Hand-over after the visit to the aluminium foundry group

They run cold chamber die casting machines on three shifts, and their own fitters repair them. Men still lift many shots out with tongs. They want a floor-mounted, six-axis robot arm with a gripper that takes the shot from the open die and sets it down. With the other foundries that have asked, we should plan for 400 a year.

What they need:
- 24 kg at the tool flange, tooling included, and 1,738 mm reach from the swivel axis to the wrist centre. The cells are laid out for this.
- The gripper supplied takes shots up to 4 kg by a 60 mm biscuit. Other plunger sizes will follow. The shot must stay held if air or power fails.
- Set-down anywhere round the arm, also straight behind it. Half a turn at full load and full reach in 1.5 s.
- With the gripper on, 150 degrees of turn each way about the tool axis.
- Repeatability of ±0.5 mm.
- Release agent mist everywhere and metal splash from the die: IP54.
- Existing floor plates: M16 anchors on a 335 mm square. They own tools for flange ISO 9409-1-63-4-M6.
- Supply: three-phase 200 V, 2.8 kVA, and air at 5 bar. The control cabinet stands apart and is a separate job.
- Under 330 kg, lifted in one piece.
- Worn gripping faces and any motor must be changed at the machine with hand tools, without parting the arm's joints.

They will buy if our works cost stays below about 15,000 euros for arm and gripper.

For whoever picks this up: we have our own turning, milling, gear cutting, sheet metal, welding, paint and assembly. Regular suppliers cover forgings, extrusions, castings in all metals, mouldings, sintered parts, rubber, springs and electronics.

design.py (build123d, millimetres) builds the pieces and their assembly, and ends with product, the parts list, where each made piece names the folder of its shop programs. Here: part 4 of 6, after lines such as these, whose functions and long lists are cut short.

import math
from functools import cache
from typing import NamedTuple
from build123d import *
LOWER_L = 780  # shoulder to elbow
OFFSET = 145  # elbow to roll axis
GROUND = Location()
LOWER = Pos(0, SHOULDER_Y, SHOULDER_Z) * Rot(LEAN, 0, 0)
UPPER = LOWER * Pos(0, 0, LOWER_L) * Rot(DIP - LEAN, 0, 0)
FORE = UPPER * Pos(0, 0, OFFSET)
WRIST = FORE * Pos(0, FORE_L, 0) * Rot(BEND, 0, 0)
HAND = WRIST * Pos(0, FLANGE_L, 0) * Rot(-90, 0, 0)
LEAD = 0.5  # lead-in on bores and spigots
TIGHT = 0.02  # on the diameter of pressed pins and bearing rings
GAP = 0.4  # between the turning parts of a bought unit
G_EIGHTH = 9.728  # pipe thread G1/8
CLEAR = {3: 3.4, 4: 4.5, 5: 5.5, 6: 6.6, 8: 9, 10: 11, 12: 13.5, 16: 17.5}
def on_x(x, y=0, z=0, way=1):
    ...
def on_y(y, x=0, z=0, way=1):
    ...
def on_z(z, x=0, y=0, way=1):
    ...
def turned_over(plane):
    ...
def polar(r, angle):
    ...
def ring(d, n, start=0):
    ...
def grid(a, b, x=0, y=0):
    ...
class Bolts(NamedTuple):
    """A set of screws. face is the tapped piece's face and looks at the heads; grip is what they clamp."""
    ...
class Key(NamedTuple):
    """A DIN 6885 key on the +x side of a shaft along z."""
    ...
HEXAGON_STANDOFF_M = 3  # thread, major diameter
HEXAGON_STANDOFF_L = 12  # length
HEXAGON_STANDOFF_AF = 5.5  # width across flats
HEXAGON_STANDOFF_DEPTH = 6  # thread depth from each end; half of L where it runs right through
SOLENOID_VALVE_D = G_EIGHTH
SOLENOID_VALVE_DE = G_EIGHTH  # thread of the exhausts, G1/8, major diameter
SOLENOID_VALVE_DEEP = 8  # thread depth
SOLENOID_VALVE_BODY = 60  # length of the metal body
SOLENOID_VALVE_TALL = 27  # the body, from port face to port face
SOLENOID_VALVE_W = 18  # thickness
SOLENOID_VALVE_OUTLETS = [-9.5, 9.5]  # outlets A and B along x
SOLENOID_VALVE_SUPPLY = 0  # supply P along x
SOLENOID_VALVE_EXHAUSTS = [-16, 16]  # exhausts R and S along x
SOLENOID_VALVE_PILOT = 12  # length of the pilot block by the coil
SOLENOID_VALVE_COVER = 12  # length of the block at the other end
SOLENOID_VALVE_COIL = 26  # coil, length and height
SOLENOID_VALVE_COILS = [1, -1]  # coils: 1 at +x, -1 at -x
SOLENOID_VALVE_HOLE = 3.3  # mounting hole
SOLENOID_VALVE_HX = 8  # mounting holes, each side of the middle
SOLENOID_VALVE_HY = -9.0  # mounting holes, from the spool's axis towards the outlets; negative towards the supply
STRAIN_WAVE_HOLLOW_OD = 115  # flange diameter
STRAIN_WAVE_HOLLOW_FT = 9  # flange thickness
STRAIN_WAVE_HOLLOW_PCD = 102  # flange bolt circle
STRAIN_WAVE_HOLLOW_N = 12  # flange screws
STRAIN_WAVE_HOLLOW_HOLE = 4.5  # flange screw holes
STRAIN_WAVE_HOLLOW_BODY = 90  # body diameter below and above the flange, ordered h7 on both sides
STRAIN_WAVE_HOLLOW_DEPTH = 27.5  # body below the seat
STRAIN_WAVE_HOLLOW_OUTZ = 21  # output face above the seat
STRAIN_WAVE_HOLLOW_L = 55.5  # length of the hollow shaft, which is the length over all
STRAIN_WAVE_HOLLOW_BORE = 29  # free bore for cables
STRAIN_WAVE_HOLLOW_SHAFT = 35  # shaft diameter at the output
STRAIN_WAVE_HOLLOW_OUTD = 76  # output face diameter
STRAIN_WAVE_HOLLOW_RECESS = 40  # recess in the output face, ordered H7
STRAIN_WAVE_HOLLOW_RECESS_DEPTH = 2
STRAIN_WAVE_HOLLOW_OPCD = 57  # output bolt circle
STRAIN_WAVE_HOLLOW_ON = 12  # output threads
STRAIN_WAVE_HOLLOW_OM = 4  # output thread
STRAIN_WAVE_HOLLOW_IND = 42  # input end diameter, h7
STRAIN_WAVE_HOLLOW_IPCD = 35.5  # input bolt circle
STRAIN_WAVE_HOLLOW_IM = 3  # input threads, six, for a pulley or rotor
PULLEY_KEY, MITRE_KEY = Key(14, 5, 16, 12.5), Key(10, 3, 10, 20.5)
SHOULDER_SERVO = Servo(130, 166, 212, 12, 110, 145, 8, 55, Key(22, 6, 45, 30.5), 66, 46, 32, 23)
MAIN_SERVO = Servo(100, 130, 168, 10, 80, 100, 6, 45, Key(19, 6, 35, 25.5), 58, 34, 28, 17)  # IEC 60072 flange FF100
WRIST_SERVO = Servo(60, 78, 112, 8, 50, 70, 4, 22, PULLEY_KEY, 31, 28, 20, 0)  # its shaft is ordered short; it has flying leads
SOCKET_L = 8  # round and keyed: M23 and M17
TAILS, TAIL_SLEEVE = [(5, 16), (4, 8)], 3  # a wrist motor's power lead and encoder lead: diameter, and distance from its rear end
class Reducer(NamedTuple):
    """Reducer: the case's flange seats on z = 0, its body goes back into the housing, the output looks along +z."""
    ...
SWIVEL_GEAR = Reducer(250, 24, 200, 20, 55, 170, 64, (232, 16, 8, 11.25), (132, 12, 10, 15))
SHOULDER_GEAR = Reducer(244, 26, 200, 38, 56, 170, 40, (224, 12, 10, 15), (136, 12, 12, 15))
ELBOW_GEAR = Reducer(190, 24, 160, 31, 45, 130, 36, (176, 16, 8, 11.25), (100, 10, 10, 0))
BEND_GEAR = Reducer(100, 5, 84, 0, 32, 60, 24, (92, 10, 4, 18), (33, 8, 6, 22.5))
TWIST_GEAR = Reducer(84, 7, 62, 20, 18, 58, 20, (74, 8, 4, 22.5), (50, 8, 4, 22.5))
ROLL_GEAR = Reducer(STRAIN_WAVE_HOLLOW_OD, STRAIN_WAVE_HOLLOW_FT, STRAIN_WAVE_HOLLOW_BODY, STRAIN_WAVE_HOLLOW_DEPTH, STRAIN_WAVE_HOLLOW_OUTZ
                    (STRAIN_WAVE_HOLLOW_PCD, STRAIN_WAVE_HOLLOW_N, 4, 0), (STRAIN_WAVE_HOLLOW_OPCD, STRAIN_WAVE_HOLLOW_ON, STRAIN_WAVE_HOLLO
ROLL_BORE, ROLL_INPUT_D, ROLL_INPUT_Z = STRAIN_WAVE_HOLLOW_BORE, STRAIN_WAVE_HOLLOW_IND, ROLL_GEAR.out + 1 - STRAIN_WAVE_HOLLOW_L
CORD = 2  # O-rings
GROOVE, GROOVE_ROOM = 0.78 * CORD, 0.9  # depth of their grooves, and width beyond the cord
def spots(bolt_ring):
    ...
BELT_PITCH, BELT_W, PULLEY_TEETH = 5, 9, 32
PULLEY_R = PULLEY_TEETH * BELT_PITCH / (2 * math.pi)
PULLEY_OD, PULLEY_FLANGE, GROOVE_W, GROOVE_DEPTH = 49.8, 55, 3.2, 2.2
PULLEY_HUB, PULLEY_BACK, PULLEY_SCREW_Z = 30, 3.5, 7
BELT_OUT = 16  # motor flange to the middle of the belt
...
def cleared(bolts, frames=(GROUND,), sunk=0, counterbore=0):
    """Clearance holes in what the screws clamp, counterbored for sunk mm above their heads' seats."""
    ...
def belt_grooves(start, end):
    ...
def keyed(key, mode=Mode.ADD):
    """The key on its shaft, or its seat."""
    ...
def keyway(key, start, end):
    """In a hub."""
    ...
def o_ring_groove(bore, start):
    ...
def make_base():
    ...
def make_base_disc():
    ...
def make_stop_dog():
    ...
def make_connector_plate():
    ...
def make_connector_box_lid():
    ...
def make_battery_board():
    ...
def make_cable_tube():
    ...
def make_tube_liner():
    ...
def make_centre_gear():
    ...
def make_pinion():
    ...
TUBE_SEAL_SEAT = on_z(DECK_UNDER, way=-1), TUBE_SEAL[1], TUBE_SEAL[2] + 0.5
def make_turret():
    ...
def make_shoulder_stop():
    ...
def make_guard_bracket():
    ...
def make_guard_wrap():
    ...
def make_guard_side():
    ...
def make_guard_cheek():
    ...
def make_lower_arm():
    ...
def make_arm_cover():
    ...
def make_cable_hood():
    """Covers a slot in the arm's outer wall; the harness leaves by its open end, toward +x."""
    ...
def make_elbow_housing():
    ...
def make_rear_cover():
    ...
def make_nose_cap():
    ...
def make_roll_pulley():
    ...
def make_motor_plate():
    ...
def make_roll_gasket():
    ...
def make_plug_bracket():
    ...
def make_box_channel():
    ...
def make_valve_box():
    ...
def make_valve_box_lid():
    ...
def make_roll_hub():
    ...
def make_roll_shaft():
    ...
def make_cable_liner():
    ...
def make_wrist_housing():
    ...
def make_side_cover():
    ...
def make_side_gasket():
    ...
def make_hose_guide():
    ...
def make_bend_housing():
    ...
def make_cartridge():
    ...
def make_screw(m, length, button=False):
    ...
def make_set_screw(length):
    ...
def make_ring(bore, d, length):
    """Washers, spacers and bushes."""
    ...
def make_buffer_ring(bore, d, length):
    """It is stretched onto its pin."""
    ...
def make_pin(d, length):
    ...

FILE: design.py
@cache
def make_nut(m, flats, length):
    with BuildPart() as nut:
        prism(outline(ring(flats / math.cos(math.pi / 6), 6)), Plane.XY, 0, length)
        sleeve(0, m, 0, length, mode=Mode.SUBTRACT)
    return nut.part


@cache
def make_clinch_nut():
    with BuildPart() as nut:
        turned([(2, -0.9), (CLINCH_HOLE / 2, -0.9), (CLINCH_HOLE / 2, 0), (3.95, 0), (3.95, 2), (2, 2)])
    return nut.part


@cache
def make_o_ring(bore):
    with BuildPart() as o_ring:
        Torus((bore + CORD) / 2, CORD / 2)
    return o_ring.part


def race(size):
    return size[0] + 0.32 * (size[1] - size[0])


@cache
def make_inner_ring(size):
    with BuildPart() as inner:
        turned([(size[0] / 2, 0, 0.45), (race(size) / 2, 0), (race(size) / 2, size[2]), (size[0] / 2, size[2], 0.45)])
    return inner.part


@cache
def make_outer_ring(size):
    with BuildPart() as outer:
        turned([(race(size) / 2 + 0.3, 0), (size[1] / 2, 0, 0.45), (size[1] / 2, size[2], 0.45), (race(size) / 2 + 0.3, size[2])])
    return outer.part


@cache
def make_lip_seal(bore, d, wide):
    case, lip = d / 2 - min(2, (d - bore) / 8), bore / 2 + min(3.5, (d - bore) / 4)
    with BuildPart() as seal:
        turned([(bore / 2 + 1, 0), (d / 2, 0), (d / 2, wide), (case, wide), (case, 2), (lip, 2), (lip, wide - 1), (bore / 2 + 1, wide - 1), (bore / 2, wide - 2), (bore / 2, wide - 3.5)])
    return seal.part


def motor_section(servo):
    with BuildSketch() as section:
        add(square_in_circle(servo.frame, servo.corner))
        if servo.wet:
            with Locations(ring(servo.circle + 6, 4, 45)):
                Circle(11, mode=Mode.SUBTRACT)
    return section.face()


def winding_end(servo):
    return servo.brake + servo.encoder - servo.length


@cache
def make_stator(servo):
    with BuildPart() as stator:
        prism(square_in_circle(servo.frame, servo.corner), Plane.XY, -servo.flange, 0)
        prism(motor_section(servo), Plane.XY, winding_end(servo), -servo.flange)
        turned([(0, 0), (servo.spigot / 2, 0), (servo.spigot / 2, 3 - LEAD), (servo.spigot / 2 - LEAD, 3), (0, 3)])
        sleeve(0, servo.shaft + 6 + 2 * GAP, -servo.length, 3, mode=Mode.SUBTRACT)
        sleeve(0, servo.rotor + 4 * GAP, winding_end(servo) + 6, -servo.flange - 6, mode=Mode.SUBTRACT)
        holes(on_z(0), ring(servo.circle, 4, 45), CLEAR[servo.m] if servo.wet else servo.m, servo.flange)
        if servo.wet:
            o_ring_groove(servo.spigot + 4, -GROOVE)
    return stator.part


@cache
def make_rotor(servo):
    with BuildPart() as rotor:
        shoulder = 5 if servo.wet else PULLEY_BACK
        turned([(0, 0), (servo.shaft / 2, 0), (servo.shaft / 2, servo.reach - LEAD), (servo.shaft / 2 - LEAD, servo.reach), (0, servo.reach)])
        sleeve(0, servo.shaft + 6, 6 - servo.length, shoulder)
        sleeve(0, servo.rotor, winding_end(servo) + 6 + GAP, -servo.flange - 6 - GAP)
        keyed(servo.key)
        if servo.wet:
            holes(on_z(servo.reach), [(0, 0)], 6, 16)
    return rotor.part


@cache
def make_brake(servo):
    with BuildPart() as brake:
        prism(motor_section(servo), Plane.XY, servo.encoder - servo.length, winding_end(servo))
        sleeve(0, servo.shaft + 6 + 2 * GAP, -servo.length, 0, mode=Mode.SUBTRACT)
    return brake.part


def socket_at(servo):
    """Where the lead leaves the motor's socket, toward -x."""
    return -0.2 * servo.frame - SOCKET_L, 0.38 * servo.frame, servo.encoder / 2 + 1.5 - servo.length


def tail_at(k):
    """Where a flying lead leaves a wrist motor, toward -x."""
    x, y, _ = socket_at(WRIST_SERVO)
    return x + SOCKET_L - TAIL_SLEEVE, y, TAILS[k][1] - WRIST_SERVO.length


@cache
def make_encoder(servo):
    with BuildPart() as cap:
        prism(oblong(0.76 * servo.frame, 0.58 * servo.frame, 0.1 * servo.frame), Plane.XY, -servo.length, servo.encoder - servo.length)
        fillet(cap.faces().sort_by(Axis.Z)[0].edges(), 2.5)
        prism(oblong(0.4 * servo.frame, 0.22 * servo.frame, 2, 0, 0.38 * servo.frame), Plane.XY, 3 - servo.length, servo.encoder - servo.length)
        if servo.socket:
            sleeve(0, servo.socket, 0, SOCKET_L + 2, on_x(*socket_at(servo)))
            turned([(0, 0), (5, 0), (5, 1.5, 1), (0, 1.5)], on_z(-servo.length, way=-1))  # plug over the encoder's screw
        else:
            for k, (d, _) in enumerate(TAILS):
                sleeve(0, d + 2, 0, TAIL_SLEEVE + 2, on_x(*tail_at(k)))
        sleeve(0, servo.shaft + 6 + 2 * GAP, 6 - GAP - servo.length, 0, mode=Mode.SUBTRACT)
    return cap.part


def pin_ring(gear):
    return 14 - gear.back, gear.out - 26


@cache
def make_cycloid_case(gear):
    body, inner, (low, high) = gear.body / 2 - 0.01, gear.output_d / 2 + GAP, pin_ring(gear)
    with BuildPart() as case:
        turned([(inner, -gear.back), (body - 1, -gear.back), (body, 1 - gear.back), (body, 0), (gear.flange_d / 2, 0), (gear.flange_d / 2, gear.flange_t), (body, gear.flange_t), (body, gear.out - 8), (inner, gear.out - 8), (inner, high), (inner - 6, high), (inner - 6, low), (inner, low)])
        holes(on_z(gear.flange_t), spots(gear.case_ring), CLEAR[gear.case_ring[2]], gear.flange_t)
        o_ring_groove(gear.body + 1, 0)
    return case.part


@cache
def make_cycloid_carrier(gear, thread, hollow=False):
    r, hub, (low, high) = gear.output_d / 2 - 0.01, gear.hub / 2 + GAP, pin_ring(gear)
    front = [(TUBE_D / 2 + 2, gear.out), (TUBE_D / 2 + 2, gear.out - 14)] if hollow else [(0, gear.out), (0, gear.out - 14)]
    with BuildPart() as carrier:
        turned([(hub, -gear.back), (r, -gear.back), (r, low - GAP), (r - 6, low - GAP), (r - 6, high + GAP), (r, high + GAP), (r, gear.out - LEAD), (r - LEAD, gear.out), *front, (hub, gear.out - 14), (hub, high + GAP), (hub + 6, high + GAP), (hub + 6, low - GAP), (hub, low - GAP)])
        holes(on_z(gear.out), spots(gear.output_ring), gear.output_ring[2], thread)
    return carrier.part


def crank(gear):
    (low, high), hub = pin_ring(gear), gear.hub / 2
    sleeve(0, gear.hub, -gear.back, gear.out - 14 - GAP)
    sleeve(0, 2 * hub + 12, low, high)


@cache
def make_cycloid_input(gear, servo):
    with BuildPart() as shaft:
        crank(gear)
        seat(on_z(-gear.back, way=-1), servo.shaft + 0.02, 28, 1)
        keyway(servo.key, -gear.back, 28 - gear.back)
    return shaft.part


@cache
def make_swivel_input():
    top = SWIVEL_Z - WHEEL_Z
    with BuildPart() as shaft:
        crank(SWIVEL_GEAR)
        sleeve(0, SWIVEL_GEAR.hub - 0.02, top - 6, -SWIVEL_GEAR.back)
        sleeve(0, SLEEVE_FLANGE, top, top + WHEEL_BOLTS.through)
        sleeve(0, TUBE_D + 4, top - 6, SWIVEL_GEAR.out, mode=Mode.SUBTRACT)
        holes(on_z(top + WHEEL_BOLTS.through), WHEEL_BOLTS.spots, 5, WHEEL_BOLTS.through)
    return shaft.part


class Wave(NamedTuple):
    """A strain wave unit's heights, and its input shaft, which is keyed from its tail to a shoulder."""

    gear: Reducer
    low: float
    high: float
    flange: float
    output: float
    thread: float
    tail: float
    shoulder: float
    shaft: float
    key: Key


BEND_WAVE = Wave(BEND_GEAR, -BEND_GEAR.flange_t, 26, -BEND_GEAR.flange_t, 16, 10, -WRIST_SERVO.reach, -PULLEY_BACK, 17, PULLEY_KEY._replace(middle=-PULLEY_KEY.middle))
TWIST_WAVE = Wave(TWIST_GEAR, -TWIST_GEAR.back, 14, 0, 4, 9, CROSS_X0 - TWIST_SEAT.origin.Y, BEVEL_BACK - TWIST_SEAT.origin.Y, 14, MITRE_KEY._replace(middle=MITRE_KEY.middle - TWIST_SEAT.origin.Y))


@cache
def make_wave_case(wave):
    gear = wave.gear
    with BuildPart() as case:
        r = gear.body / 2 - 0.01
        turned([(0, wave.low), (r - LEAD, wave.low), (r, wave.low + LEAD), (r, wave.high - LEAD), (r - LEAD, wave.high), (0, wave.high)])
        sleeve(0, gear.flange_d, wave.flange, wave.flange + gear.flange_t)
        holes(on_z(wave.flange + gear.flange_t), spots(gear.case_ring), CLEAR[4], gear.flange_t)
        sleeve(0, gear.output_d + 2 * GAP, wave.output - GAP, gear.out, mode=Mode.SUBTRACT)
        sleeve(0, 0.7 * gear.body + 2 * GAP, wave.low + 7 - GAP, wave.output - 4 + GAP, mode=Mode.SUBTRACT)
        sleeve(0, wave.shaft + 2 * GAP, wave.low, gear.out, mode=Mode.SUBTRACT)
        sleeve(0, PULLEY_HUB + 4, wave.low, wave.low + 2, mode=Mode.SUBTRACT)
        if wave is TWIST_WAVE:
            o_ring_groove(gear.body + 1, 0)
    return case.part


@cache
def make_wave_output(wave):
    gear = wave.gear
    with BuildPart() as output:
        r, pilot = gear.output_d / 2 - 0.01, wave.shaft / 2 + GAP
        turned([(0, wave.output + 6), (pilot, wave.output + 6), (pilot, wave.output), (r, wave.output), (r, gear.out - LEAD), (r - LEAD, gear.out), (0, gear.out)])
        holes(on_z(gear.out), spots(gear.output_ring), gear.output_ring[2], wave.thread)
        if wave is BEND_WAVE:
            holes(on_z(gear.out), [BEND_PIN_AT], BEND_PIN + TIGHT, BEND_PIN_DEPTH + 1)
    return output.part


@cache
def make_wave_input(wave):
    with BuildPart() as shaft:
        sleeve(0, wave.key.shaft, wave.tail, wave.shoulder)
        sleeve(0, wave.shaft, wave.shoulder, wave.output + 6 - GAP)
        sleeve(0, 0.7 * wave.gear.body, wave.low + 7, wave.output - 4)
        keyed(wave.key)
    return shaft.part


def make_strain_wave_hollow_housing():
    up = (Align.CENTER, Align.CENTER, Align.MIN)
    with BuildPart() as case:
        with Locations((0, 0, -STRAIN_WAVE_HOLLOW_DEPTH)):
            Cylinder(STRAIN_WAVE_HOLLOW_BODY / 2, STRAIN_WAVE_HOLLOW_DEPTH + STRAIN_WAVE_HOLLOW_OUTZ - 1, align=up)
        chamfer(case.edges().filter_by(GeomType.CIRCLE), 0.8)
        Cylinder(STRAIN_WAVE_HOLLOW_OD / 2, STRAIN_WAVE_HOLLOW_FT, align=up)
        with Locations((0, 0, STRAIN_WAVE_HOLLOW_FT)):
            with PolarLocations(STRAIN_WAVE_HOLLOW_PCD / 2, STRAIN_WAVE_HOLLOW_N):
                Hole(STRAIN_WAVE_HOLLOW_HOLE / 2, STRAIN_WAVE_HOLLOW_FT)
        with BuildSketch(Plane.XY.offset(0.2 * STRAIN_WAVE_HOLLOW_DEPTH - STRAIN_WAVE_HOLLOW_DEPTH)):  # joint of the input cover
            Circle(STRAIN_WAVE_HOLLOW_BODY / 2 + 1)
            Circle(STRAIN_WAVE_HOLLOW_BODY / 2 - 0.4, mode=Mode.SUBTRACT)
        extrude(amount=0.5, mode=Mode.SUBTRACT)
        with Locations((0, 0, -STRAIN_WAVE_HOLLOW_DEPTH)):
            with PolarLocations(0.43 * STRAIN_WAVE_HOLLOW_BODY, 6, start_angle=30):  # sunk screws of the cover
                Cylinder(0.035 * STRAIN_WAVE_HOLLOW_BODY, 4, mode=Mode.SUBTRACT)
        with Locations((0, 0, 2)):  # the output turns in here, on its rollers
            Cylinder(STRAIN_WAVE_HOLLOW_OUTD / 2 + 0.45, STRAIN_WAVE_HOLLOW_OUTZ, align=up, mode=Mode.SUBTRACT)
        Hole(STRAIN_WAVE_HOLLOW_SHAFT / 2 + 0.45)
    return case.part

def make_strain_wave_hollow_output():
    with BuildPart() as disc:
        with Locations((0, 0, 2.3)):
            Cylinder(STRAIN_WAVE_HOLLOW_OUTD / 2, STRAIN_WAVE_HOLLOW_OUTZ - 2.3, align=(Align.CENTER, Align.CENTER, Align.MIN))
        chamfer(disc.edges().filter_by(GeomType.CIRCLE), 0.5)
        with Locations((0, 0, STRAIN_WAVE_HOLLOW_OUTZ)):
            with PolarLocations(STRAIN_WAVE_HOLLOW_OPCD / 2, STRAIN_WAVE_HOLLOW_ON):
                Hole(STRAIN_WAVE_HOLLOW_OM / 2, 1.5 * STRAIN_WAVE_HOLLOW_OM)
            Hole(STRAIN_WAVE_HOLLOW_RECESS / 2, STRAIN_WAVE_HOLLOW_RECESS_DEPTH)
        Hole(STRAIN_WAVE_HOLLOW_SHAFT / 2 + 0.45)
    return disc.part


def make_strain_wave_hollow_input_shaft():
    low, up = STRAIN_WAVE_HOLLOW_OUTZ + 1 - STRAIN_WAVE_HOLLOW_L, (Align.CENTER, Align.CENTER, Align.MIN)
    with BuildPart() as shaft:
        with Locations((0, 0, low)):
            Cylinder(STRAIN_WAVE_HOLLOW_SHAFT / 2, STRAIN_WAVE_HOLLOW_L, align=up)
            Cylinder(STRAIN_WAVE_HOLLOW_IND / 2, -STRAIN_WAVE_HOLLOW_DEPTH - 0.4 - low, align=up)
        with Locations((0, 0, low)):
            with PolarLocations(STRAIN_WAVE_HOLLOW_IPCD / 2, 6):
                Cylinder(STRAIN_WAVE_HOLLOW_IM / 2, 9, mode=Mode.SUBTRACT)
        Hole(STRAIN_WAVE_HOLLOW_BORE / 2)
        chamfer(shaft.faces().sort_by(Axis.Z)[-1].edges(), 0.5)
    return shaft.part


@cache
def make_pulley():
    """Its z is measured from the motor's flange."""
    half = BELT_W / 2 + 0.5
    with BuildPart() as pulley:
        sleeve(WRIST_SERVO.shaft, PULLEY_OD, BELT_OUT - half, BELT_OUT + half)
        belt_grooves(BELT_OUT - half, BELT_OUT + half)
        for start in (BELT_OUT - half - 1, BELT_OUT + half):
            sleeve(WRIST_SERVO.shaft, PULLEY_FLANGE, start, start + 1)
        sleeve(WRIST_SERVO.shaft, PULLEY_HUB, PULLEY_BACK, BELT_OUT - half - 1)
        keyway(PULLEY_KEY, PULLEY_BACK, BELT_OUT + half + 1)
        holes(on_x(PULLEY_HUB / 2, 0, PULLEY_SCREW_Z), [(0, 0)], 4, PULLEY_HUB / 2)
    return pulley.part


@cache
def make_belt(span):
    """Round two equal pulleys, at the origin and at x = span."""
    arc = math.pi * PULLEY_R

    def at(s, h):
        side, s = divmod(s % (2 * (span + arc)), span + arc)
        x, y = (s, PULLEY_R + h) if s < span else (span + (PULLEY_R + h) * math.sin((s - span) / PULLEY_R), (PULLEY_R + h) * math.cos((s - span) / PULLEY_R))
        return (span - x, -y) if side else (x, y)

    teeth = [at(k * BELT_PITCH + u, h) for k in range(round(2 * (span + arc) / BELT_PITCH)) for u, h in ((-1.45, -0.55), (-0.7, -2.4), (0.7, -2.4), (1.45, -0.55))]
    back = PULLEY_R + 1.2
    with BuildPart() as belt:
        prism(Face(oblong(span + 2 * back, 2 * back, back, span / 2).outer_wire(), [Wire.make_polygon(teeth)]), Plane.XY, BELT_OUT - BELT_W / 2, BELT_OUT + BELT_W / 2)
    return belt.part


@cache
def make_mitre_gear():
    """The cones meet at the origin."""
    r = BEVEL_MODULE * BEVEL_TEETH / 2
    inner = 1 - 6 / (r * math.sqrt(2))
    flank = [(1.48, -2.3), (1.45, -1.3), (1.32, -0.6), (1.09, 0), (0.78, 0.75), (0.4, 1.5)]
    heel = [Vector(r + h / math.sqrt(2), way * u, r - h / math.sqrt(2)) for way, side in ((1, flank), (-1, flank[::-1])) for u, h in side]
    root = (r - 1.35, r + 1.35)
    with BuildPart() as gear:
        turned([(BEVEL_BORE / 2, 12.5), (9, 12.5), (root[0] * inner, root[1] * inner), root, (BEVEL_HUB / 2, 19), (BEVEL_HUB / 2, BEVEL_BACK), (BEVEL_BORE / 2, BEVEL_BACK)])
        tooth = Solid.make_loft([Wire.make_polygon([p * k for p in heel]) for k in (inner + 0.005, 0.995)], True)
        add([Rot(0, 0, 360 * k / BEVEL_TEETH) * tooth for k in range(BEVEL_TEETH)])
        keyway(MITRE_KEY, 0, BEVEL_BACK)
        holes(on_x(BEVEL_HUB / 2, 0, BEVEL_SCREW), [(0, 0)], 4, BEVEL_HUB / 2)
    return gear.part


@cache
def make_eye_bolt():
    with BuildPart() as eye:
        turned([(0, -13), (4, -13), (4, 0), (10, 0), (10, 3), (6, 7), (0, 7)])
        with Locations(Location((0, 0, 18.5), (90, 0, 0))):
            Torus(14, 4)
    return eye.part


@cache
def make_bridge_plug():
    with BuildPart() as plug:
        r = BRIDGE_HOLE / 2
        waist = r + GROMMET_PRESS / 2
        turned([(0, 2.5), (r + 4, 2.5, 1), (r + 4, 0), (waist, 0), (waist, -BRIDGE_GROOVE), (r + BRIDGE_LIP, -BRIDGE_GROOVE), (r - 1, -BRIDGE_PLUG_L), (r - 3, -BRIDGE_PLUG_L), (r - 3, 0), (0, 0)])
    return plug.part


@cache
def make_grommet():
    """Slit along its length, so that the leads go in with their plugs on; the slit is left out."""
    with BuildPart() as grommet:
        for more, start, end in ((GROMMET_PRESS, -GROMMET_T, 0), (6, 0, 2.5)):
            prism(oblong(GROMMET_W + more, GROMMET_H + more, (GROMMET_H + more) / 2), Plane.XY, start, end)
        for x, d in GROMMET_LEADS:
            holes(on_z(2.5), [(x, 0)], d, GROMMET_T + 2.5)
    return grommet.part


@cache
def make_neck_grommet():
    """Slit like the other one."""
    with BuildPart() as grommet:
        turned([(0, 0), (NECK_BORE / 2 - 0.5, 0), (NECK_BORE / 2 + 0.3, 2), (NECK_BORE / 2 + 0.3, NECK_GROMMET_L), (0, NECK_GROMMET_L)])
        holes(on_z(NECK_GROMMET_L), [(x, 0) for x in NECK_LEADS], WRIST_LEAD, NECK_GROMMET_L)
    return grommet.part


@cache
def make_arch_insert():
    with BuildPart() as insert:
        sleeve(0, ARCH_BORE + 1, -ARCH_PORT.length, 0)
        holes(Plane.XY, [(lane, 0) for lane in ARCH_LANES], USER_LEAD, ARCH_PORT.length)
    return insert.part


def plug_nose(key, play=0):
    """One corner is cut off, so that each plug fits only its own socket, one way up."""
    x, y = PLUG_W / 2 - SHROUD_WALL - play, PLUG_H / 2 - SHROUD_WALL - play
    return outline([(key * u, v) for u, v in ((x, y), (-x, y), (-x, -y), (x - 2, -y), (x, 2 - y))])


@cache
def make_lead_socket(key):
    """Its flange seats on z = 0; two barbs catch behind the bracket, and a third holds the plug's latch."""
    with BuildPart() as socket:
        prism(oblong(PLUG_W, PLUG_H, 1), Plane.XY, -SHROUD_BACK, SHROUD_L)
        prism(oblong(PLUG_W + 2, PLUG_H + 2, 2), Plane.XY, -1.5, 0)
        prism(plug_nose(key), Plane.XY, 0, SHROUD_L, Mode.SUBTRACT)
        for way, z in ((1, PLUG_BRACKET_T + 0.1), (-1, PLUG_BRACKET_T + 0.1), (1, LATCH_Z)):
            prism(outline([(way * PLUG_H / 2, z), (way * (PLUG_H / 2 + SHROUD_BARB), z), (way * (PLUG_H / 2 + SHROUD_BARB), z + 1), (way * PLUG_H / 2, z + 3)]), Plane.YZ, -2.5, 2.5)
    return socket.part


@cache
def make_lead_plug(key):
    low, arm, catch = PLUG_H / 2, PLUG_H / 2 + SHROUD_BARB + 0.2, LATCH_Z - 0.1
    with BuildPart() as plug:
        prism(plug_nose(key, 0.05), Plane.XY, 0.5, SHROUD_L)
        prism(oblong(PLUG_W, PLUG_H, 1), Plane.XY, SHROUD_L, PLUG_L)
        latch = [(low + 0.05, catch), (low + 0.05, catch - 1), (arm, catch - 2.5), (arm + 1, catch - 2.5), (arm + 1, PLUG_L), (arm, PLUG_L), (arm, PLUG_L - 6), (low, PLUG_L - 6), (low, PLUG_L - 7.5), (arm, PLUG_L - 7.5), (arm, catch)]
        prism(outline(latch), Plane.YZ, -2.5, 2.5)
    return plug.part


@cache
def make_harness_gland():
    """Two halves on a gasket, which close round the harness; the parting is left out."""
    with BuildPart() as gland:
        turned([(TRUNK_D / 2, 0), (GLAND_D / 2, 0), (GLAND_D / 2, GLAND_BOLTS.grip), (PORT_D / 2, GLAND_BOLTS.grip), (PORT_D / 2 - 2, GLAND_H, 3), (TRUNK_D / 2, GLAND_H)])
        cleared(GLAND_BOLTS._replace(face=Plane.XY))
    return gland.part


@cache
def make_lid_foam():
    wide, thick = LID_FOAM
    with BuildPart() as foam:
        prism(oblong(VALVE_BOX_W, VALVE_BOX_L), Plane.XY, 0, thick)
        prism(oblong(VALVE_BOX_W - 2 * wide, VALVE_BOX_L - 2 * wide), Plane.XY, 0, thick, Mode.SUBTRACT)
    return foam.part


@cache
def make_harness_clip(d):
    """Its screw is at the origin; the harness runs along y."""
    reach, centre = d / 2 + CLIP_REACH, d / 2 + CLIP_WALL
    with BuildPart() as clip:
        prism(oblong(reach + CLIP_W / 2, CLIP_W, 0, (CLIP_W / 2 - reach) / 2), Plane.XY, 0, CLIP_LEGS)
        sleeve(d, d + 2 * CLIP_WALL - 0.2, -CLIP_W / 2, CLIP_W / 2, on_y(0, -reach, centre))
        holes(on_z(CLIP_LEGS), [(0, 0)], CLEAR[6], CLIP_LEGS)
    return clip.part


@cache
def make_earth_terminal():
    with BuildPart() as terminal:
        prism(stadium(3.5, 5, LUG_REACH), Plane.XY, 0, LUG_T)
        sleeve(3.8, 5.5, LUG_T, LUG_H, on_z(0, -LUG_REACH))
        holes(on_z(LUG_T), [(0, 0)], 6.4, LUG_T)
    return terminal.part


@cache
def make_port_fitting(high, bore=0):
    """Push-in fittings, silencers and plugs for G1/8: the hexagon seats on z = 0."""
    with BuildPart() as fitting:
        sleeve(0, G_EIGHTH, -FITTING_THREAD, high)
        prism(outline(ring(15, 6)), Plane.XY, 0, 5)
        if bore:
            sleeve(0, bore, -FITTING_THREAD, high, mode=Mode.SUBTRACT)
    return fitting.part


@cache
def make_swivel_fitting(tube, arms):
    """Push-in elbows, tees and the check valve, for G1/8: the mouths look along x."""
    top = max(z for _, z in arms)
    with BuildPart() as fitting:
        sleeve(0, G_EIGHTH, -FITTING_THREAD, 0)
        prism(outline(ring(15, 6)), Plane.XY, 0, 5)
        turned([(0, 5), (6.2, 5), (6.2, top + 7, 2), (0, top + 7)])
        for side, z in arms:
            sleeve(0, tube + 5, 0, FITTING_ARM, on_x(0, 0, z, side))
        sleeve(0, 6.6, -FITTING_THREAD, top + 4, mode=Mode.SUBTRACT)
        for side, z in arms:
            sleeve(0, tube, 0, FITTING_ARM, on_x(0, 0, z, side), Mode.SUBTRACT)
    return fitting.part


@cache
def make_gland(m, thread, d, high, bore):
    """Glands, round connectors and bulkheads: the shoulder seats on z = 0."""
    with BuildPart() as gland:
        turned([(bore / 2, -thread), (m / 2, -thread), (m / 2, 0), (d / 2 - 2, 0), (d / 2 - 2, high, 2), (bore / 2, high)])
        prism(Face(outline(ring(d + 2, 6)).outer_wire(), [Wire.make_circle(m / 2 - 0.5)]), Plane.XY, 0, 6)
    return gland.part


ELBOW_FITTING_H = 20


@cache
def make_elbow_fitting():
    """Its mouth looks along +y."""
    with BuildPart() as fitting:
        turned([(0, -8), (10, -8), (10, 0), (14, 0), (14, ELBOW_FITTING_H + 14, 8), (0, ELBOW_FITTING_H + 14)])
        sleeve(0, 24, 0, 30, on_y(0, 0, ELBOW_FITTING_H))
        sleeve(0, ARCH_BORE, -8, ELBOW_FITTING_H + 6, mode=Mode.SUBTRACT)
        sleeve(0, ARCH_BORE, 0, 30, on_y(0, 0, ELBOW_FITTING_H), Mode.SUBTRACT)
    return fitting.part


@cache
def make_main_socket():
    with BuildPart() as socket:
        prism(oblong(43, 93, 4), Plane.XY, 0, SOCKET_BOLTS.grip)
        prism(oblong(40, 68, 6), Plane.XY, SOCKET_BOLTS.grip, 28)
        prism(oblong(MAIN_SOCKET_HOLE[0] - 2, MAIN_SOCKET_HOLE[1] - 2, 3), Plane.XY, -14, 0)
        with BuildSketch(Plane.XY.offset(13)):  # a locking lever round each end, on pegs
            RectangleRounded(MAIN_SOCKET_W - 5, 74, 5)
            RectangleRounded(MAIN_SOCKET_W - 12, 70, 3, mode=Mode.SUBTRACT)
            Rectangle(MAIN_SOCKET_W, 16, mode=Mode.SUBTRACT)
        extrude(amount=14)
        for y in (-15, 15):
            sleeve(0, 8, -MAIN_SOCKET_W / 2, MAIN_SOCKET_W / 2, on_x(0, y, 19))
        prism(oblong(32, 60, 3), Plane.XY, 14, 28, Mode.SUBTRACT)
        holes(on_z(SOCKET_BOLTS.grip), grid(*MAIN_SOCKET_SCREWS), CLEAR[4], SOCKET_BOLTS.grip)
    return socket.part


@cache
def make_battery_pack():
    with BuildPart() as pack:
        prism(oblong(74, 18, 3), Plane.XY, 0, BATTERY_BOLTS.grip)
        prism(oblong(56, 30, 4), Plane.XY, 0, 19)
        holes(on_z(BATTERY_BOLTS.grip), BATTERY_BOLTS.spots, CLEAR[3], BATTERY_BOLTS.grip)
    return pack.part


def make_hexagon_standoff_standoff():
    up = (Align.CENTER, Align.CENTER, Align.MIN)
    with BuildPart() as standoff:
        Cylinder(0.59 * HEXAGON_STANDOFF_AF, HEXAGON_STANDOFF_L, align=up)
        chamfer(standoff.edges().filter_by(GeomType.CIRCLE), 0.08 * HEXAGON_STANDOFF_AF)  # turned ends, which cut the hexagon's corners
        with BuildSketch():
            RegularPolygon(HEXAGON_STANDOFF_AF / 2, 6, major_radius=False, rotation=30)
        extrude(amount=HEXAGON_STANDOFF_L, mode=Mode.INTERSECT)
        with Locations((0, 0, 0), (0, 0, HEXAGON_STANDOFF_L - HEXAGON_STANDOFF_DEPTH)):
            Cylinder(HEXAGON_STANDOFF_M / 2, HEXAGON_STANDOFF_DEPTH, align=up, mode=Mode.SUBTRACT)  # threads, at their major diameter
    return standoff.part


def make_solenoid_valve_body():
    with BuildPart() as body:
        with Locations((0, 0, SOLENOID_VALVE_W / 2)):
            Box(SOLENOID_VALVE_BODY, SOLENOID_VALVE_TALL, SOLENOID_VALVE_W)
        fillet(body.edges().filter_by(Axis.X), 1)
        with Locations((-SOLENOID_VALVE_HX, SOLENOID_VALVE_HY), (SOLENOID_VALVE_HX, SOLENOID_VALVE_HY)):
            Cylinder(SOLENOID_VALVE_HOLE / 2, 3 * SOLENOID_VALVE_W, mode=Mode.SUBTRACT)
        with Locations(*[Location((x, SOLENOID_VALVE_TALL / 2, SOLENOID_VALVE_W / 2), (90, 0, 0)) for x in SOLENOID_VALVE_OUTLETS], Location((SOLENOID_VALVE_SUPPLY, -SOLENOID_VALVE_TALL / 2, SOLENOID_VALVE_W / 2), (90, 0, 0))):
            Cylinder(SOLENOID_VALVE_D / 2, 2 * SOLENOID_VALVE_DEEP, mode=Mode.SUBTRACT)
        with Locations(*[Location((x, -SOLENOID_VALVE_TALL / 2, SOLENOID_VALVE_W / 2), (90, 0, 0)) for x in SOLENOID_VALVE_EXHAUSTS]):
            Cylinder(SOLENOID_VALVE_DE / 2, 2 * SOLENOID_VALVE_DEEP, mode=Mode.SUBTRACT)
    return body.part


def make_solenoid_valve_ends():
    with BuildPart() as ends:
        for side, long in ((1, SOLENOID_VALVE_PILOT), (-1, SOLENOID_VALVE_COVER)):
            with Locations((side * (SOLENOID_VALVE_BODY + long) / 2, 0, SOLENOID_VALVE_W / 2)):
                Box(long, SOLENOID_VALVE_TALL - 1, SOLENOID_VALVE_W - 0.6)
        fillet(ends.edges().filter_by(Axis.X), 1)
        for side in SOLENOID_VALVE_COILS:  # the button that switches the valve by hand
            with Locations(Location((side * (SOLENOID_VALVE_BODY + SOLENOID_VALVE_PILOT) / 2, SOLENOID_VALVE_TALL / 2 - 0.5, SOLENOID_VALVE_W / 2), (90, 0, 0))):
                Cylinder(3.2, 4, mode=Mode.SUBTRACT)
                Cylinder(2.5, 4)
    return ends.part


def make_solenoid_valve_coil():
    with BuildPart() as coil:
        for side in SOLENOID_VALVE_COILS:
            x, top = side * (SOLENOID_VALVE_BODY / 2 + SOLENOID_VALVE_PILOT), SOLENOID_VALVE_TALL / 2 - 1
            with Locations((x + side * (SOLENOID_VALVE_COIL / 2 + 0.1), top - SOLENOID_VALVE_COIL / 2, SOLENOID_VALVE_W / 2)):
                Box(SOLENOID_VALVE_COIL - 0.2, SOLENOID_VALVE_COIL, SOLENOID_VALVE_W - 0.4)
            with Locations((x + side * (SOLENOID_VALVE_COIL / 2 + 0.5), top + 13, SOLENOID_VALVE_W / 2)):
                Box(SOLENOID_VALVE_COIL - 1, 26, SOLENOID_VALVE_W - 2)  # the plug
            with Locations(Location((x + side * (SOLENOID_VALVE_COIL + 2), top + 15, SOLENOID_VALVE_W / 2), (0, 90, 0))):
                Cylinder(0.36 * SOLENOID_VALVE_W, 12)  # its cable gland
                Cylinder(3.5, 13, mode=Mode.SUBTRACT)
            with Locations(Location((x + side * (SOLENOID_VALVE_COIL + 1.5), top - SOLENOID_VALVE_COIL / 2, SOLENOID_VALVE_W / 2), (0, 90, 0))):
                Cylinder(0.34 * SOLENOID_VALVE_W, 5)  # the nut that holds the coil
            with Locations((x + side * SOLENOID_VALVE_COIL / 2, top + 26, SOLENOID_VALVE_W / 2)):
                with Locations(Rotation(90, 0, 0)):
                    Cylinder(2.5, 3, mode=Mode.SUBTRACT)  # the plug's screw, sunk
        chamfer(coil.edges().filter_by(Axis.Y), 0.8)
    return coil.part


@cache
def make_cylinder():
    with BuildPart() as barrel:
        prism(oblong(CYLINDER_W, CYLINDER_W, 8), Plane.XY, 0, CYLINDER_L)
        prism(oblong(PORT_H + 2, 26, 2, CYLINDER_W / 2 + PORT_H / 2 - 1), Plane.XY, 3, CYLINDER_L - 3)
        sleeve(0, CYLINDER_BORE, PISTON_Z, PISTON_Z + PISTON_T + STROKE, mode=Mode.SUBTRACT)
        sleeve(0, ROD_D + 0.2, 0, PISTON_Z, mode=Mode.SUBTRACT)
        sleeve(CYLINDER_BORE - 1, CYLINDER_BORE + 3, CYLINDER_L - 2, CYLINDER_L, mode=Mode.SUBTRACT)
        holes(on_z(CYLINDER_L), CYLINDER_BOLTS.spots, CLEAR[8], CYLINDER_L)
        for port in CYLINDER_PORTS:
            holes(port, [(0, 0)], G_EIGHTH, FITTING_THREAD + 2)
            holes(port, [(0, 0)], AIR_TUBE, port.origin.X - CYLINDER_BORE / 2 + 3)
    return barrel.part


ROD_END = GRIP_X0 - YOKE_X[0]


@cache
def make_piston_rod():
    with BuildPart() as rod:
        sleeve(0, CYLINDER_BORE - 0.2, 0, PISTON_T, on_z(PISTON_Z + STROKE_LEFT))
        sleeve(0, ROD_D, ROD_END, PISTON_Z + STROKE_LEFT)
        holes(on_z(ROD_END, way=-1), [(0, 0)], YOKE_BOLT.m, 15)
    return rod.part


# ================================================================ where the screws sit: set, frames, body
# Screws, set screws and nuts go in with medium thread lock; seal bolts and glands with thread sealant.
BOX = UPPER * VALVE_BOX
ROLL_DRIVE, BEND_DRIVE, TWIST_DRIVE = UPPER * ROLL_MOTOR.location, FORE * BEND_MOTOR.location, FORE * TWIST_MOTOR.location
ROLL_PULLEY = UPPER * on_y(ROLL_SEAT.origin.Y + ROLL_INPUT_Z, 0, OFFSET, -1).location
PINION_END = on_z(PINION_Z, 0, SWIVEL_MOTOR.origin.Y, -1)
SEAL_BOLT = Bolts(Plane.XY, [(0, 0)], 8, 10, 0)
SCREWS = {
    "Disc screw": (DISC_BOLTS, [GROUND], "base"),
    "Connector plate screw": (PANEL_BOLTS, [GROUND], "base"),
    "Box lid screw": (LID_BOLTS, [GROUND], "base"),
    "Socket screw": (SOCKET_BOLTS, [PANEL], "base"),
    "Standoff screw": (Bolts(on_z(0), STANDOFF_HOLES, 3, 8, PANEL_T), [PANEL], "base"),
    "Board screw": (BOARD_BOLTS, [BOARD], "base"),
    "Battery screw": (BATTERY_BOLTS, [PANEL], "base"),
    "Earth screw": (EARTH_BOLT, [PANEL], "base"),
    "Harness bracket screw": (BRACKET_BOLTS, [HARNESS_BRACKET], "base"),
    "Base clip screw": (BASE_CLIP_BOLT, [HARNESS_BRACKET], "base"),
    "Swivel carrier screw": (SWIVEL_OUT_BOLTS, [GROUND], "base"),
    "Cable tube screw": (TUBE_BOLTS, [GROUND], "base"),
    "Swivel case screw": (SWIVEL_CASE_BOLTS, [GROUND], "turret"),
    "Centre gear screw": (WHEEL_BOLTS, [GROUND], "swivel input"),
    "Pinion screw, thread lock": (Bolts(PINION_END, [(0, 0)], 6, 16, 2), [GROUND], "swivel rotor"),
    "Swivel motor screw": (SWIVEL_MOTOR_BOLTS, [GROUND], "turret"),
    "Shoulder case screw": (SHOULDER_CASE_BOLTS, [GROUND], "turret"),
    "Shoulder motor screw": (SHOULDER_MOTOR_BOLTS, [GROUND], "turret"),
    "Stop screw": (STOP_BOLT, [GROUND], "turret"),
    "Bracket screw": (BRACKET_BOLTS, [*BRACKETS, TRUNK_BRACKET], "turret"),
    "Trunk clip screw": (BASE_CLIP_BOLT, [TRUNK_BRACKET], "turret"),
    "Guard screw": (GUARD_BOLT, BRACKETS, "turret"),
    "Guard front screw": (GUARD_LUG_BOLTS, [GROUND], "turret"),
    "Turret clip screw": (TURRET_CLIP_BOLTS, [GROUND], "turret"),
    "Turret seal bolt": (SEAL_BOLT, SWIVEL_PLUGS.places() + SHOULDER_PLUGS.places(), "turret"),
    "Arm clip screw": (ARM_CLIP_BOLT, [LOWER * ARM_CLIP], "lower arm"),
    "Shoulder carrier screw": (SHOULDER_OUT_BOLTS, [LOWER], "lower arm"),
    "Elbow carrier screw": (ELBOW_OUT_BOLTS, [LOWER], "lower arm"),
    "Arm cover screw": (COVER_BOLTS, [LOWER], "lower arm"),
    "Hood screw": (HOOD_BOLTS, [LOWER * hood for hood in HOODS], "lower arm"),
    "Head plug screw": (HEAD_PLUG, [LOWER], "lower arm"),
    "Elbow case screw": (ELBOW_CASE_BOLTS, [UPPER], "upper arm"),
    "Elbow motor screw": (ELBOW_MOTOR_BOLTS, [UPPER], "upper arm"),
    "Roll case screw": (ROLL_CASE_BOLTS, [UPPER], "upper arm"),
    "Nose cap screw": (CAP_BOLTS, [UPPER], "upper arm"),
    "Roll motor screw": (ROLL_MOTOR_BOLTS, [ROLL_DRIVE], "upper arm"),
    "Roll plate screw": (ROLL_PLATE_BOLTS, [ROLL_DRIVE], "upper arm"),
    "Roll bracket screw": (PLUG_BRACKET_BOLTS, [UPPER * ROLL_PLUGS], "upper arm"),
    "Arch clip screw": (ARCH_CLIP_BOLT, [UPPER], "upper arm"),
    "Rear cover screw": (REAR_BOLTS, [UPPER], "upper arm"),
    "Seal bolt": (SEAL_BOLT, [UPPER * plug.face.location for plug in (*GREASE_PLUGS, *BARREL_PLUGS, ELBOW_VENT)], "upper arm"),
    "Gland screw": (GLAND_BOLTS, [UPPER], "upper arm"),
    "Channel screw": (PAD_BOLTS, [UPPER], "upper arm"),
    "Valve box screw": (BOX_BOLTS, [BOX], "upper arm"),
    "Valve screw": (VALVE_BOLTS, [BOX * VALVES[0]], "upper arm"),
    "Lid screw, thread lock": (LIP_BOLTS[0]._replace(face=Plane.XY), [BOX * lip.face.location for lip in LIP_BOLTS], "upper arm"),
    "Roll pulley screw": (ROLL_PULLEY_BOLTS, [ROLL_PULLEY], "roll input"),
    "Roll hub screw": (ROLL_OUT_BOLTS, [FORE], "forearm"),
    "Roll shaft screw": (SHAFT_BOLTS, [FORE], "forearm"),
    "Neck screw": (NECK_BOLTS, [FORE], "forearm"),
    "Bend case screw": (BEND_CASE_BOLTS, [FORE], "forearm"),
    "Wrist motor screw": (WRIST_MOTOR_BOLTS, [BEND_DRIVE, TWIST_DRIVE], "forearm"),
    "Wrist plate screw": (PLATE_BOLTS, [BEND_DRIVE, TWIST_DRIVE], "forearm"),
    "Wrist bracket screw": (PLUG_BRACKET_BOLTS, [FORE * place for place in WRIST_PLUGS], "forearm"),
    "Retainer screw": (RETAINER_BOLTS, [FORE], "forearm"),
    "Side cover screw": (SIDE_BOLTS, [FORE * side for side in SIDES], "forearm"),
    "Bend output screw": (BEND_OUT_BOLTS, [WRIST], "wrist"),

    "Cartridge screw": (CARTRIDGE_BOLTS, [WRIST], "wrist"),
    "Twist case screw": (TWIST_CASE_BOLTS, [WRIST], "wrist"),
    "Wrist seal bolt": (SEAL_BOLT, [WRIST * plug.face.location for plug in MITRE_PLUGS], "wrist"),
    "Tool flange screw": (TOOL_BOLTS, [HAND], "hand"),
    "Gripper screw": (GRIP_BOLTS, [HAND], "hand"),
    "Cylinder screw": (CYLINDER_BOLTS, [HAND], "hand"),
    "Stay screw": (STAY_BOLTS, [HAND], "hand"),
    "Conduit clip screw": (STAY_CLIP_BOLT, [HAND], "hand"),
    "Yoke screw": (YOKE_BOLT, [HAND], "rod"),
    "Upper pad screw": (JAW_BOLTS, [HAND * JAWS[1]], "upper finger"),
    "Lower pad screw": (JAW_BOLTS, [HAND * JAWS[0]], "lower finger"),
}


def screws(name):
    bolts, frames, _ = SCREWS[name]
    return [place * make_screw(bolts.m, bolts.length, bolts.button) for frame in frames for place in bolts.places(frame)]


if __name__ == "__main__":
    swivel_gear, shoulder_gear, elbow_gear = SWIVEL_SEAT.location, SHOULDER_SEAT.location, UPPER * ELBOW_SEAT.location
    roll_gear, bend_gear, twist_gear = UPPER * ROLL_SEAT.location, FORE * BEND_SEAT.location, WRIST * TWIST_SEAT.location
    main_motors = [SWIVEL_MOTOR.location, UPPER * ELBOW_MOTOR.location]
    shoulder_motor, motor_plates = SHOULDER_MOTOR.location, [ROLL_DRIVE * Pos(0, 0, ROLL_GASKET_GAP), BEND_DRIVE, TWIST_DRIVE]
    wrist_motors = [ROLL_DRIVE * Rot(0, 0, -90), BEND_DRIVE * Rot(0, 0, 180), TWIST_DRIVE]
    cross = WRIST * on_x(0).location
    pulleys = [*wrist_motors, BEND_DRIVE * Pos(BEND_SPAN, 0, 0), cross * Pos(0, 0, HOUSE_X)]
    half_tooth = Rot(0, 0, 180 / BEVEL_TEETH)
    mitres = [cross, WRIST * on_y(0).location * half_tooth]
    cylinder = HAND * CYLINDER_BOLTS.face.location
    jaws = [HAND * jaw for jaw in JAWS]
    cheek = FINGER_T / 2 + 0.1
    nose = UPPER * on_y(0, 0, OFFSET).location
    earth = PANEL * EARTH_BOLT.face.offset(PANEL_T).location
    arch_ends, arch_clip = [UPPER * ARCH_PORT.face.location, BOX * BOX_INLET.location], UPPER * ARCH_CLIP_BOLT.face.location
    plug_brackets = [UPPER * ROLL_PLUGS, *(FORE * place for place in WRIST_PLUGS)]
    power_seats, encoder_seats = ([bracket * place.location for bracket in plug_brackets] for place in PLUG_SEATS)
    spare_valve, grip_valve = (BOX * valve for valve in VALVES)
    supply_elbow, supply_tee = (valve * VALVE_SUPPLY.location for valve in (spare_valve, grip_valve))
    tube_ports = [grip_valve * port.location for port in VALVE_OUTLETS]
    open_port, shut_port = (cylinder * port.location for port in CYLINDER_PORTS)
    arm_clip, conduit_clip = LOWER * ARM_CLIP, HAND * STAY_CLIP_BOLT.face.location
    assembly = Compound(children=[
        GROUND * make_base(),  # Base-1
        GROUND * make_base_disc(),  # Base disc-1
        *[Pos(x, y, BASE_H - DOWEL_DEPTH) * make_pin(DOWEL_D, 2 * DOWEL_DEPTH) for x, y in DISC_DOWELS],  # Disc dowel
        PANEL * make_connector_plate(),  # Connector plate-1
        LID_BOLTS.face.location * make_connector_box_lid(),  # Connector box lid-1
        *[PANEL * Pos(*at, PANEL_T) * make_main_socket() for at in MAIN_SOCKETS],  # Main socket
        PANEL * Pos(*PANEL_PORTS[0], PANEL_T) * make_gland(20, 10, 28, 20, 0),  # User connector-1
        PANEL * Pos(*PANEL_PORTS[1], PANEL_T) * make_gland(20, 10, 26, 16, 8),  # Air inlet-1
        *[PANEL * Pos(*at, -4) * make_nut(20, 26, 4) for at in PANEL_PORTS],  # Panel nut
        *[PANEL * Pos(*at, -STANDOFF_L) * make_hexagon_standoff_standoff() for at in STANDOFF_HOLES],  # Standoff
        BOARD * make_battery_board(),  # Battery board-1
        PANEL * BATTERY_BOLTS.face.location * make_battery_pack(),  # Battery pack-1
        earth * make_earth_terminal(),  # Earth terminal-1
        PANEL * turned_over(EARTH_BOLT.face).location * make_nut(EARTH_BOLT.m, 10, 5.2),  # Earth nut-1
        Pos(0, 0, BASE_H) * make_cable_tube(),  # Cable tube-1
        Pos(0, 0, BASE_H) * make_tube_liner(),  # Tube liner-1
        Pos(0, 0, BASE_H + GROOVE / 2) * make_o_ring(TUBE_RING),  # Tube O-ring-1
        Pos(0, 0, DISC_TOP - DISC_RECESS - GROOVE / 2) * make_o_ring(CARRIER_RING),  # Carrier O-ring-1
        TRACK_FLOOR.location * Rot(0, 0, DOG_AT) * make_stop_dog(),  # Stop dog-1
        *[TRACK_FLOOR.location * Pos(*polar(DOG_R, DOG_AT + way * TRACK_HALF)) * make_ring(0, BUFFER_D, DOG_DEPTH) for way in (1, -1)],  # Swivel buffer
        *[place * make_guard_bracket() for place in (HARNESS_BRACKET, TRUNK_BRACKET)],  # Harness bracket
        BASE_CLIP * make_harness_clip(BUNDLE_D),  # Base clip-1
        swivel_gear * make_cycloid_case(SWIVEL_GEAR),  # Swivel reducer case-1
        swivel_gear * make_cycloid_carrier(SWIVEL_GEAR, SWIVEL_OUT_BOLTS.thread, True),  # Swivel reducer carrier-1
        swivel_gear * make_swivel_input(),  # Swivel reducer input-1
        *[gear * Pos(0, 0, GROOVE / 2) * make_o_ring(SWIVEL_GEAR.body + 1) for gear in (swivel_gear, shoulder_gear)],  # Main reducer O-ring
        Pos(0, 0, WHEEL_Z) * make_centre_gear(),  # Centre gear-1
        GROUND * make_turret(),  # Turret-1
        TUBE_SEAL_SEAT[0].offset(-TUBE_SEAL_SEAT[2]).location * make_lip_seal(*TUBE_SEAL),  # Cable tube seal-1
        *[place * make_stator(MAIN_SERVO) for place in main_motors],  # Main motor stator
        *[place * make_rotor(MAIN_SERVO) for place in main_motors],  # Main motor rotor
        *[place * make_brake(MAIN_SERVO) for place in main_motors],  # Main motor brake
        *[place * make_encoder(MAIN_SERVO) for place in main_motors],  # Main motor encoder
        *[place * Pos(0, 0, -GROOVE / 2) * make_o_ring(MAIN_SERVO.spigot + 4) for place in main_motors],  # Main motor O-ring
        Pos(PINION_END.origin) * make_pinion(),  # Pinion-1
        PINION_END.location * make_ring(6.6, 24, 2),  # Pinion washer-1
        shoulder_gear * make_cycloid_case(SHOULDER_GEAR),  # Shoulder reducer case-1
        LOWER * on_x(SHOULDER_SEAT.origin.X).location * make_cycloid_carrier(SHOULDER_GEAR, SHOULDER_OUT_BOLTS.thread),  # Shoulder reducer carrier-1
        shoulder_gear * make_cycloid_input(SHOULDER_GEAR, SHOULDER_SERVO),  # Shoulder reducer input-1
        shoulder_motor * make_stator(SHOULDER_SERVO),  # Shoulder motor stator-1
        shoulder_motor * make_rotor(SHOULDER_SERVO),  # Shoulder motor rotor-1
        shoulder_motor * make_brake(SHOULDER_SERVO),  # Shoulder motor brake-1
        shoulder_motor * make_encoder(SHOULDER_SERVO),  # Shoulder motor encoder-1
        shoulder_motor * Pos(0, 0, -GROOVE / 2) * make_o_ring(SHOULDER_SERVO.spigot + 4),  # Shoulder motor O-ring-1
        STOP_FLOOR.location * make_shoulder_stop(),  # Shoulder stop-1
        STOP_FLOOR.offset(STOP_BUFFER_Z).location * make_buffer_ring(*STOP_BUFFER),  # Shoulder buffer-1
        LEAD_POST * make_ring(CLEAR[6], 14, CLIP_POST),  # Clip post-1
        *[place * make_harness_clip(TRUNK_D) for place in (*TURRET_CLIPS, arm_clip)],  # Harness clip
        *[place * make_guard_bracket() for place in BRACKETS],  # Guard bracket
        GROUND * make_guard_wrap(),  # Guard wrap-1
        GROUND * make_guard_side(),  # Guard side-1
        GROUND * make_guard_cheek(),  # Guard cheek-1
        LOWER * make_lower_arm(),  # Lower arm-1
        LOWER * ELBOW_STOP.offset(-ELBOW_PIN_DEPTH).location * make_pin(*ELBOW_PIN),  # Elbow stop pin-1
        LOWER * ELBOW_STOP.location * make_buffer_ring(*ELBOW_BUFFER),  # Elbow buffer-1
        LOWER * make_arm_cover(),  # Arm cover-1
        *[LOWER * hood * make_cable_hood() for hood in HOODS],  # Cable hood
        elbow_gear * make_cycloid_case(ELBOW_GEAR),  # Elbow reducer case-1
        LOWER * on_x(ELBOW_SEAT.origin.X, 0, LOWER_L).location * make_cycloid_carrier(ELBOW_GEAR, ELBOW_OUT_BOLTS.thread),  # Elbow reducer carrier-1
        elbow_gear * make_cycloid_input(ELBOW_GEAR, MAIN_SERVO),  # Elbow reducer input-1
        elbow_gear * Pos(0, 0, GROOVE / 2) * make_o_ring(ELBOW_GEAR.body + 1),  # Elbow reducer O-ring-1
        UPPER * make_elbow_housing(),  # Elbow housing-1
        *[place * Rot(0, 0, 90) * make_eye_bolt() for place in (*ARM_EYE.places(LOWER), *TOP_EYE.places(UPPER), *DRUM_EYE.places(UPPER))],  # Eye bolt
        UPPER * TRUNK_PORT.location * make_harness_gland(),  # Harness gland-1
        UPPER * GROMMET.location * make_grommet(),  # Grommet-1
        roll_gear * make_strain_wave_hollow_housing(),  # Roll reducer case-1
        roll_gear * make_strain_wave_hollow_output(),  # Roll reducer output-1
        roll_gear * make_strain_wave_hollow_input_shaft(),  # Roll reducer input-1
        nose * Pos(0, 0, ROLL_SEAT_Y + GROOVE / 2) * make_o_ring(ROLL_GEAR.body),  # Roll reducer O-ring-1
        ROLL_PULLEY * make_roll_pulley(),  # Roll pulley-1
        *[place * make_motor_plate() for place in motor_plates],  # Motor plate
        ROLL_DRIVE * Pos(0, 0, (ROLL_GASKET_GAP - ROLL_GASKET_T) / 2) * make_roll_gasket(),  # Roll gasket-1
        *[place * make_stator(WRIST_SERVO) for place in wrist_motors],  # Wrist motor stator
        *[place * make_rotor(WRIST_SERVO) for place in wrist_motors],  # Wrist motor rotor
        *[place * make_brake(WRIST_SERVO) for place in wrist_motors],  # Wrist motor brake
        *[place * make_encoder(WRIST_SERVO) for place in wrist_motors],  # Wrist motor encoder
        *[place * make_plug_bracket() for place in plug_brackets],  # Plug bracket
        *[place * make_lead_socket(1) for place in power_seats],  # Power socket
        *[place * make_lead_plug(1) for place in power_seats],  # Power plug
        *[place * make_lead_socket(-1) for place in encoder_seats],  # Encoder socket
        *[place * make_lead_plug(-1) for place in encoder_seats],  # Encoder plug
        *[place * make_pulley() for place in pulleys],  # Pulley
        *[place * on_x(PULLEY_KEY.top + 6, 0, PULLEY_SCREW_Z).location * make_set_screw(6) for place in pulleys],  # Pulley set screw
        ROLL_DRIVE * make_belt(ROLL_SPAN),  # Roll belt-1
        BEND_DRIVE * make_belt(BEND_SPAN),  # Bend belt-1
        TWIST_DRIVE * make_belt(TWIST_SPAN),  # Twist belt-1
        UPPER * make_rear_cover(),  # Rear cover-1
        nose * Pos(0, 0, NOSE_BEARING_Y) * make_outer_ring(NOSE_BEARING),  # Nose bearing outer ring-1
        nose * Pos(0, 0, NOSE_BEARING_Y) * make_inner_ring(NOSE_BEARING),  # Nose bearing inner ring-1
        nose * Pos(0, 0, NOSE_Y) * make_nose_cap(),  # Nose cap-1
        nose * Pos(0, 0, NOSE_Y - GROOVE / 2) * make_o_ring(NOSE_BEARING[1]),  # Nose O-ring-1
        nose * on_z(NOSE_Y + CAP_L - 4, way=-1).location * make_lip_seal(*NOSE_SEAL),  # Nose seal-1
        UPPER * make_box_channel(),  # Box channel-1
        BOX * make_valve_box(),  # Valve box-1
        BOX * Pos(0, 0, LID_Z) * Rot(0, 180, 0) * make_valve_box_lid(),  # Valve box lid-1
        BOX * Pos(0, 0, LID_Z - VALVE_BOX_T - LID_FOAM[1]) * make_lid_foam(),  # Lid foam-1
        *[BOX * turned_over(lip.face).offset(VALVE_BOX_T).location * make_clinch_nut() for lip in LIP_BOLTS],  # Clinch nut
        *[BOX * valve * make_solenoid_valve_body() for valve in VALVES],  # Solenoid valve body
        *[BOX * valve * make_solenoid_valve_ends() for valve in VALVES],  # Solenoid valve ends
        *[BOX * valve * make_solenoid_valve_coil() for valve in VALVES],  # Solenoid valve coil
        *[port * make_port_fitting(FITTING_H, AIR_TUBE) for port in tube_ports],  # Push-in fitting
        supply_elbow * make_swivel_fitting(AIR_HOSE, ELBOW_ARMS),  # Supply elbow-1
        supply_tee * make_swivel_fitting(AIR_HOSE, TEE_ARMS),  # Supply tee-1
        *[valve * port.location * make_port_fitting(8) for valve in (spare_valve, grip_valve) for port in VALVE_EXHAUSTS],  # Silencer
        *[spare_valve * port.location * make_port_fitting(5) for port in VALVE_OUTLETS],  # Port plug
        BOX * BOX_OUTLET.location * make_gland(20, 8, 25, 20, 15),  # Conduit gland-1
        *[place * make_elbow_fitting() for place in arch_ends],  # Conduit elbow
        arch_ends[0] * make_arch_insert(),  # Arch insert-1
        arch_clip * make_harness_clip(ARCH_D),  # Arch clip-1
        *[BOX * port.offset(-VALVE_BOX_T - 4).location * make_nut(20, 26, 4) for port in (BOX_INLET, BOX_OUTLET)],  # Panel nut
        FORE * make_roll_hub(),  # Roll hub-1
        FORE * make_roll_shaft(),  # Roll shaft-1
        FORE * make_cable_liner(),  # Cable liner-1
        FORE * make_wrist_housing(),  # Wrist housing-1
        FORE * on_y(SHAFT_Y1).location * make_neck_grommet(),  # Neck grommet-1
        FORE * on_y(FORK_Y).location * make_bridge_plug(),  # Bridge plug-1
        FORE * GUIDE_BOLT.face.location * Pos(0, 0, -GUIDE_BOLT.length) * make_hose_guide(),  # Hose guide-1
        FORE * GUIDE_BOLT.face.location * make_nut(GUIDE_D, 13, 4),  # Guide nut-1
        *[FORE * side * Pos(0, 0, -(GASKET_T + GASKET_GAP) / 2) * make_side_gasket() for side in SIDES],  # Side gasket
        *[FORE * side * make_side_cover() for side in SIDES],  # Side cover
        bend_gear * make_wave_case(BEND_WAVE),  # Bend reducer case-1
        WRIST * on_x(-HOUSE_X).location * make_wave_output(BEND_WAVE),  # Bend reducer output-1
        bend_gear * make_wave_input(BEND_WAVE),  # Bend reducer input-1
        WRIST * make_bend_housing(),  # Bend housing-1
        WRIST * BEND_OUT_BOLTS.face.location * Pos(*BEND_PIN_AT, -BEND_PIN_DEPTH) * make_pin(BEND_PIN, 2 * BEND_PIN_DEPTH),  # Bend dowel-1
        cross * make_cartridge(),  # Cartridge-1
        cross * Pos(0, 0, sum(CARTRIDGE_GROOVE) / 2) * make_o_ring(CARTRIDGE_RING),  # Cartridge O-ring-1
        cross * Pos(0, 0, FORK_BEARING_X - FORK_SEAL[2]) * make_lip_seal(*FORK_SEAL),  # Fork seal-1
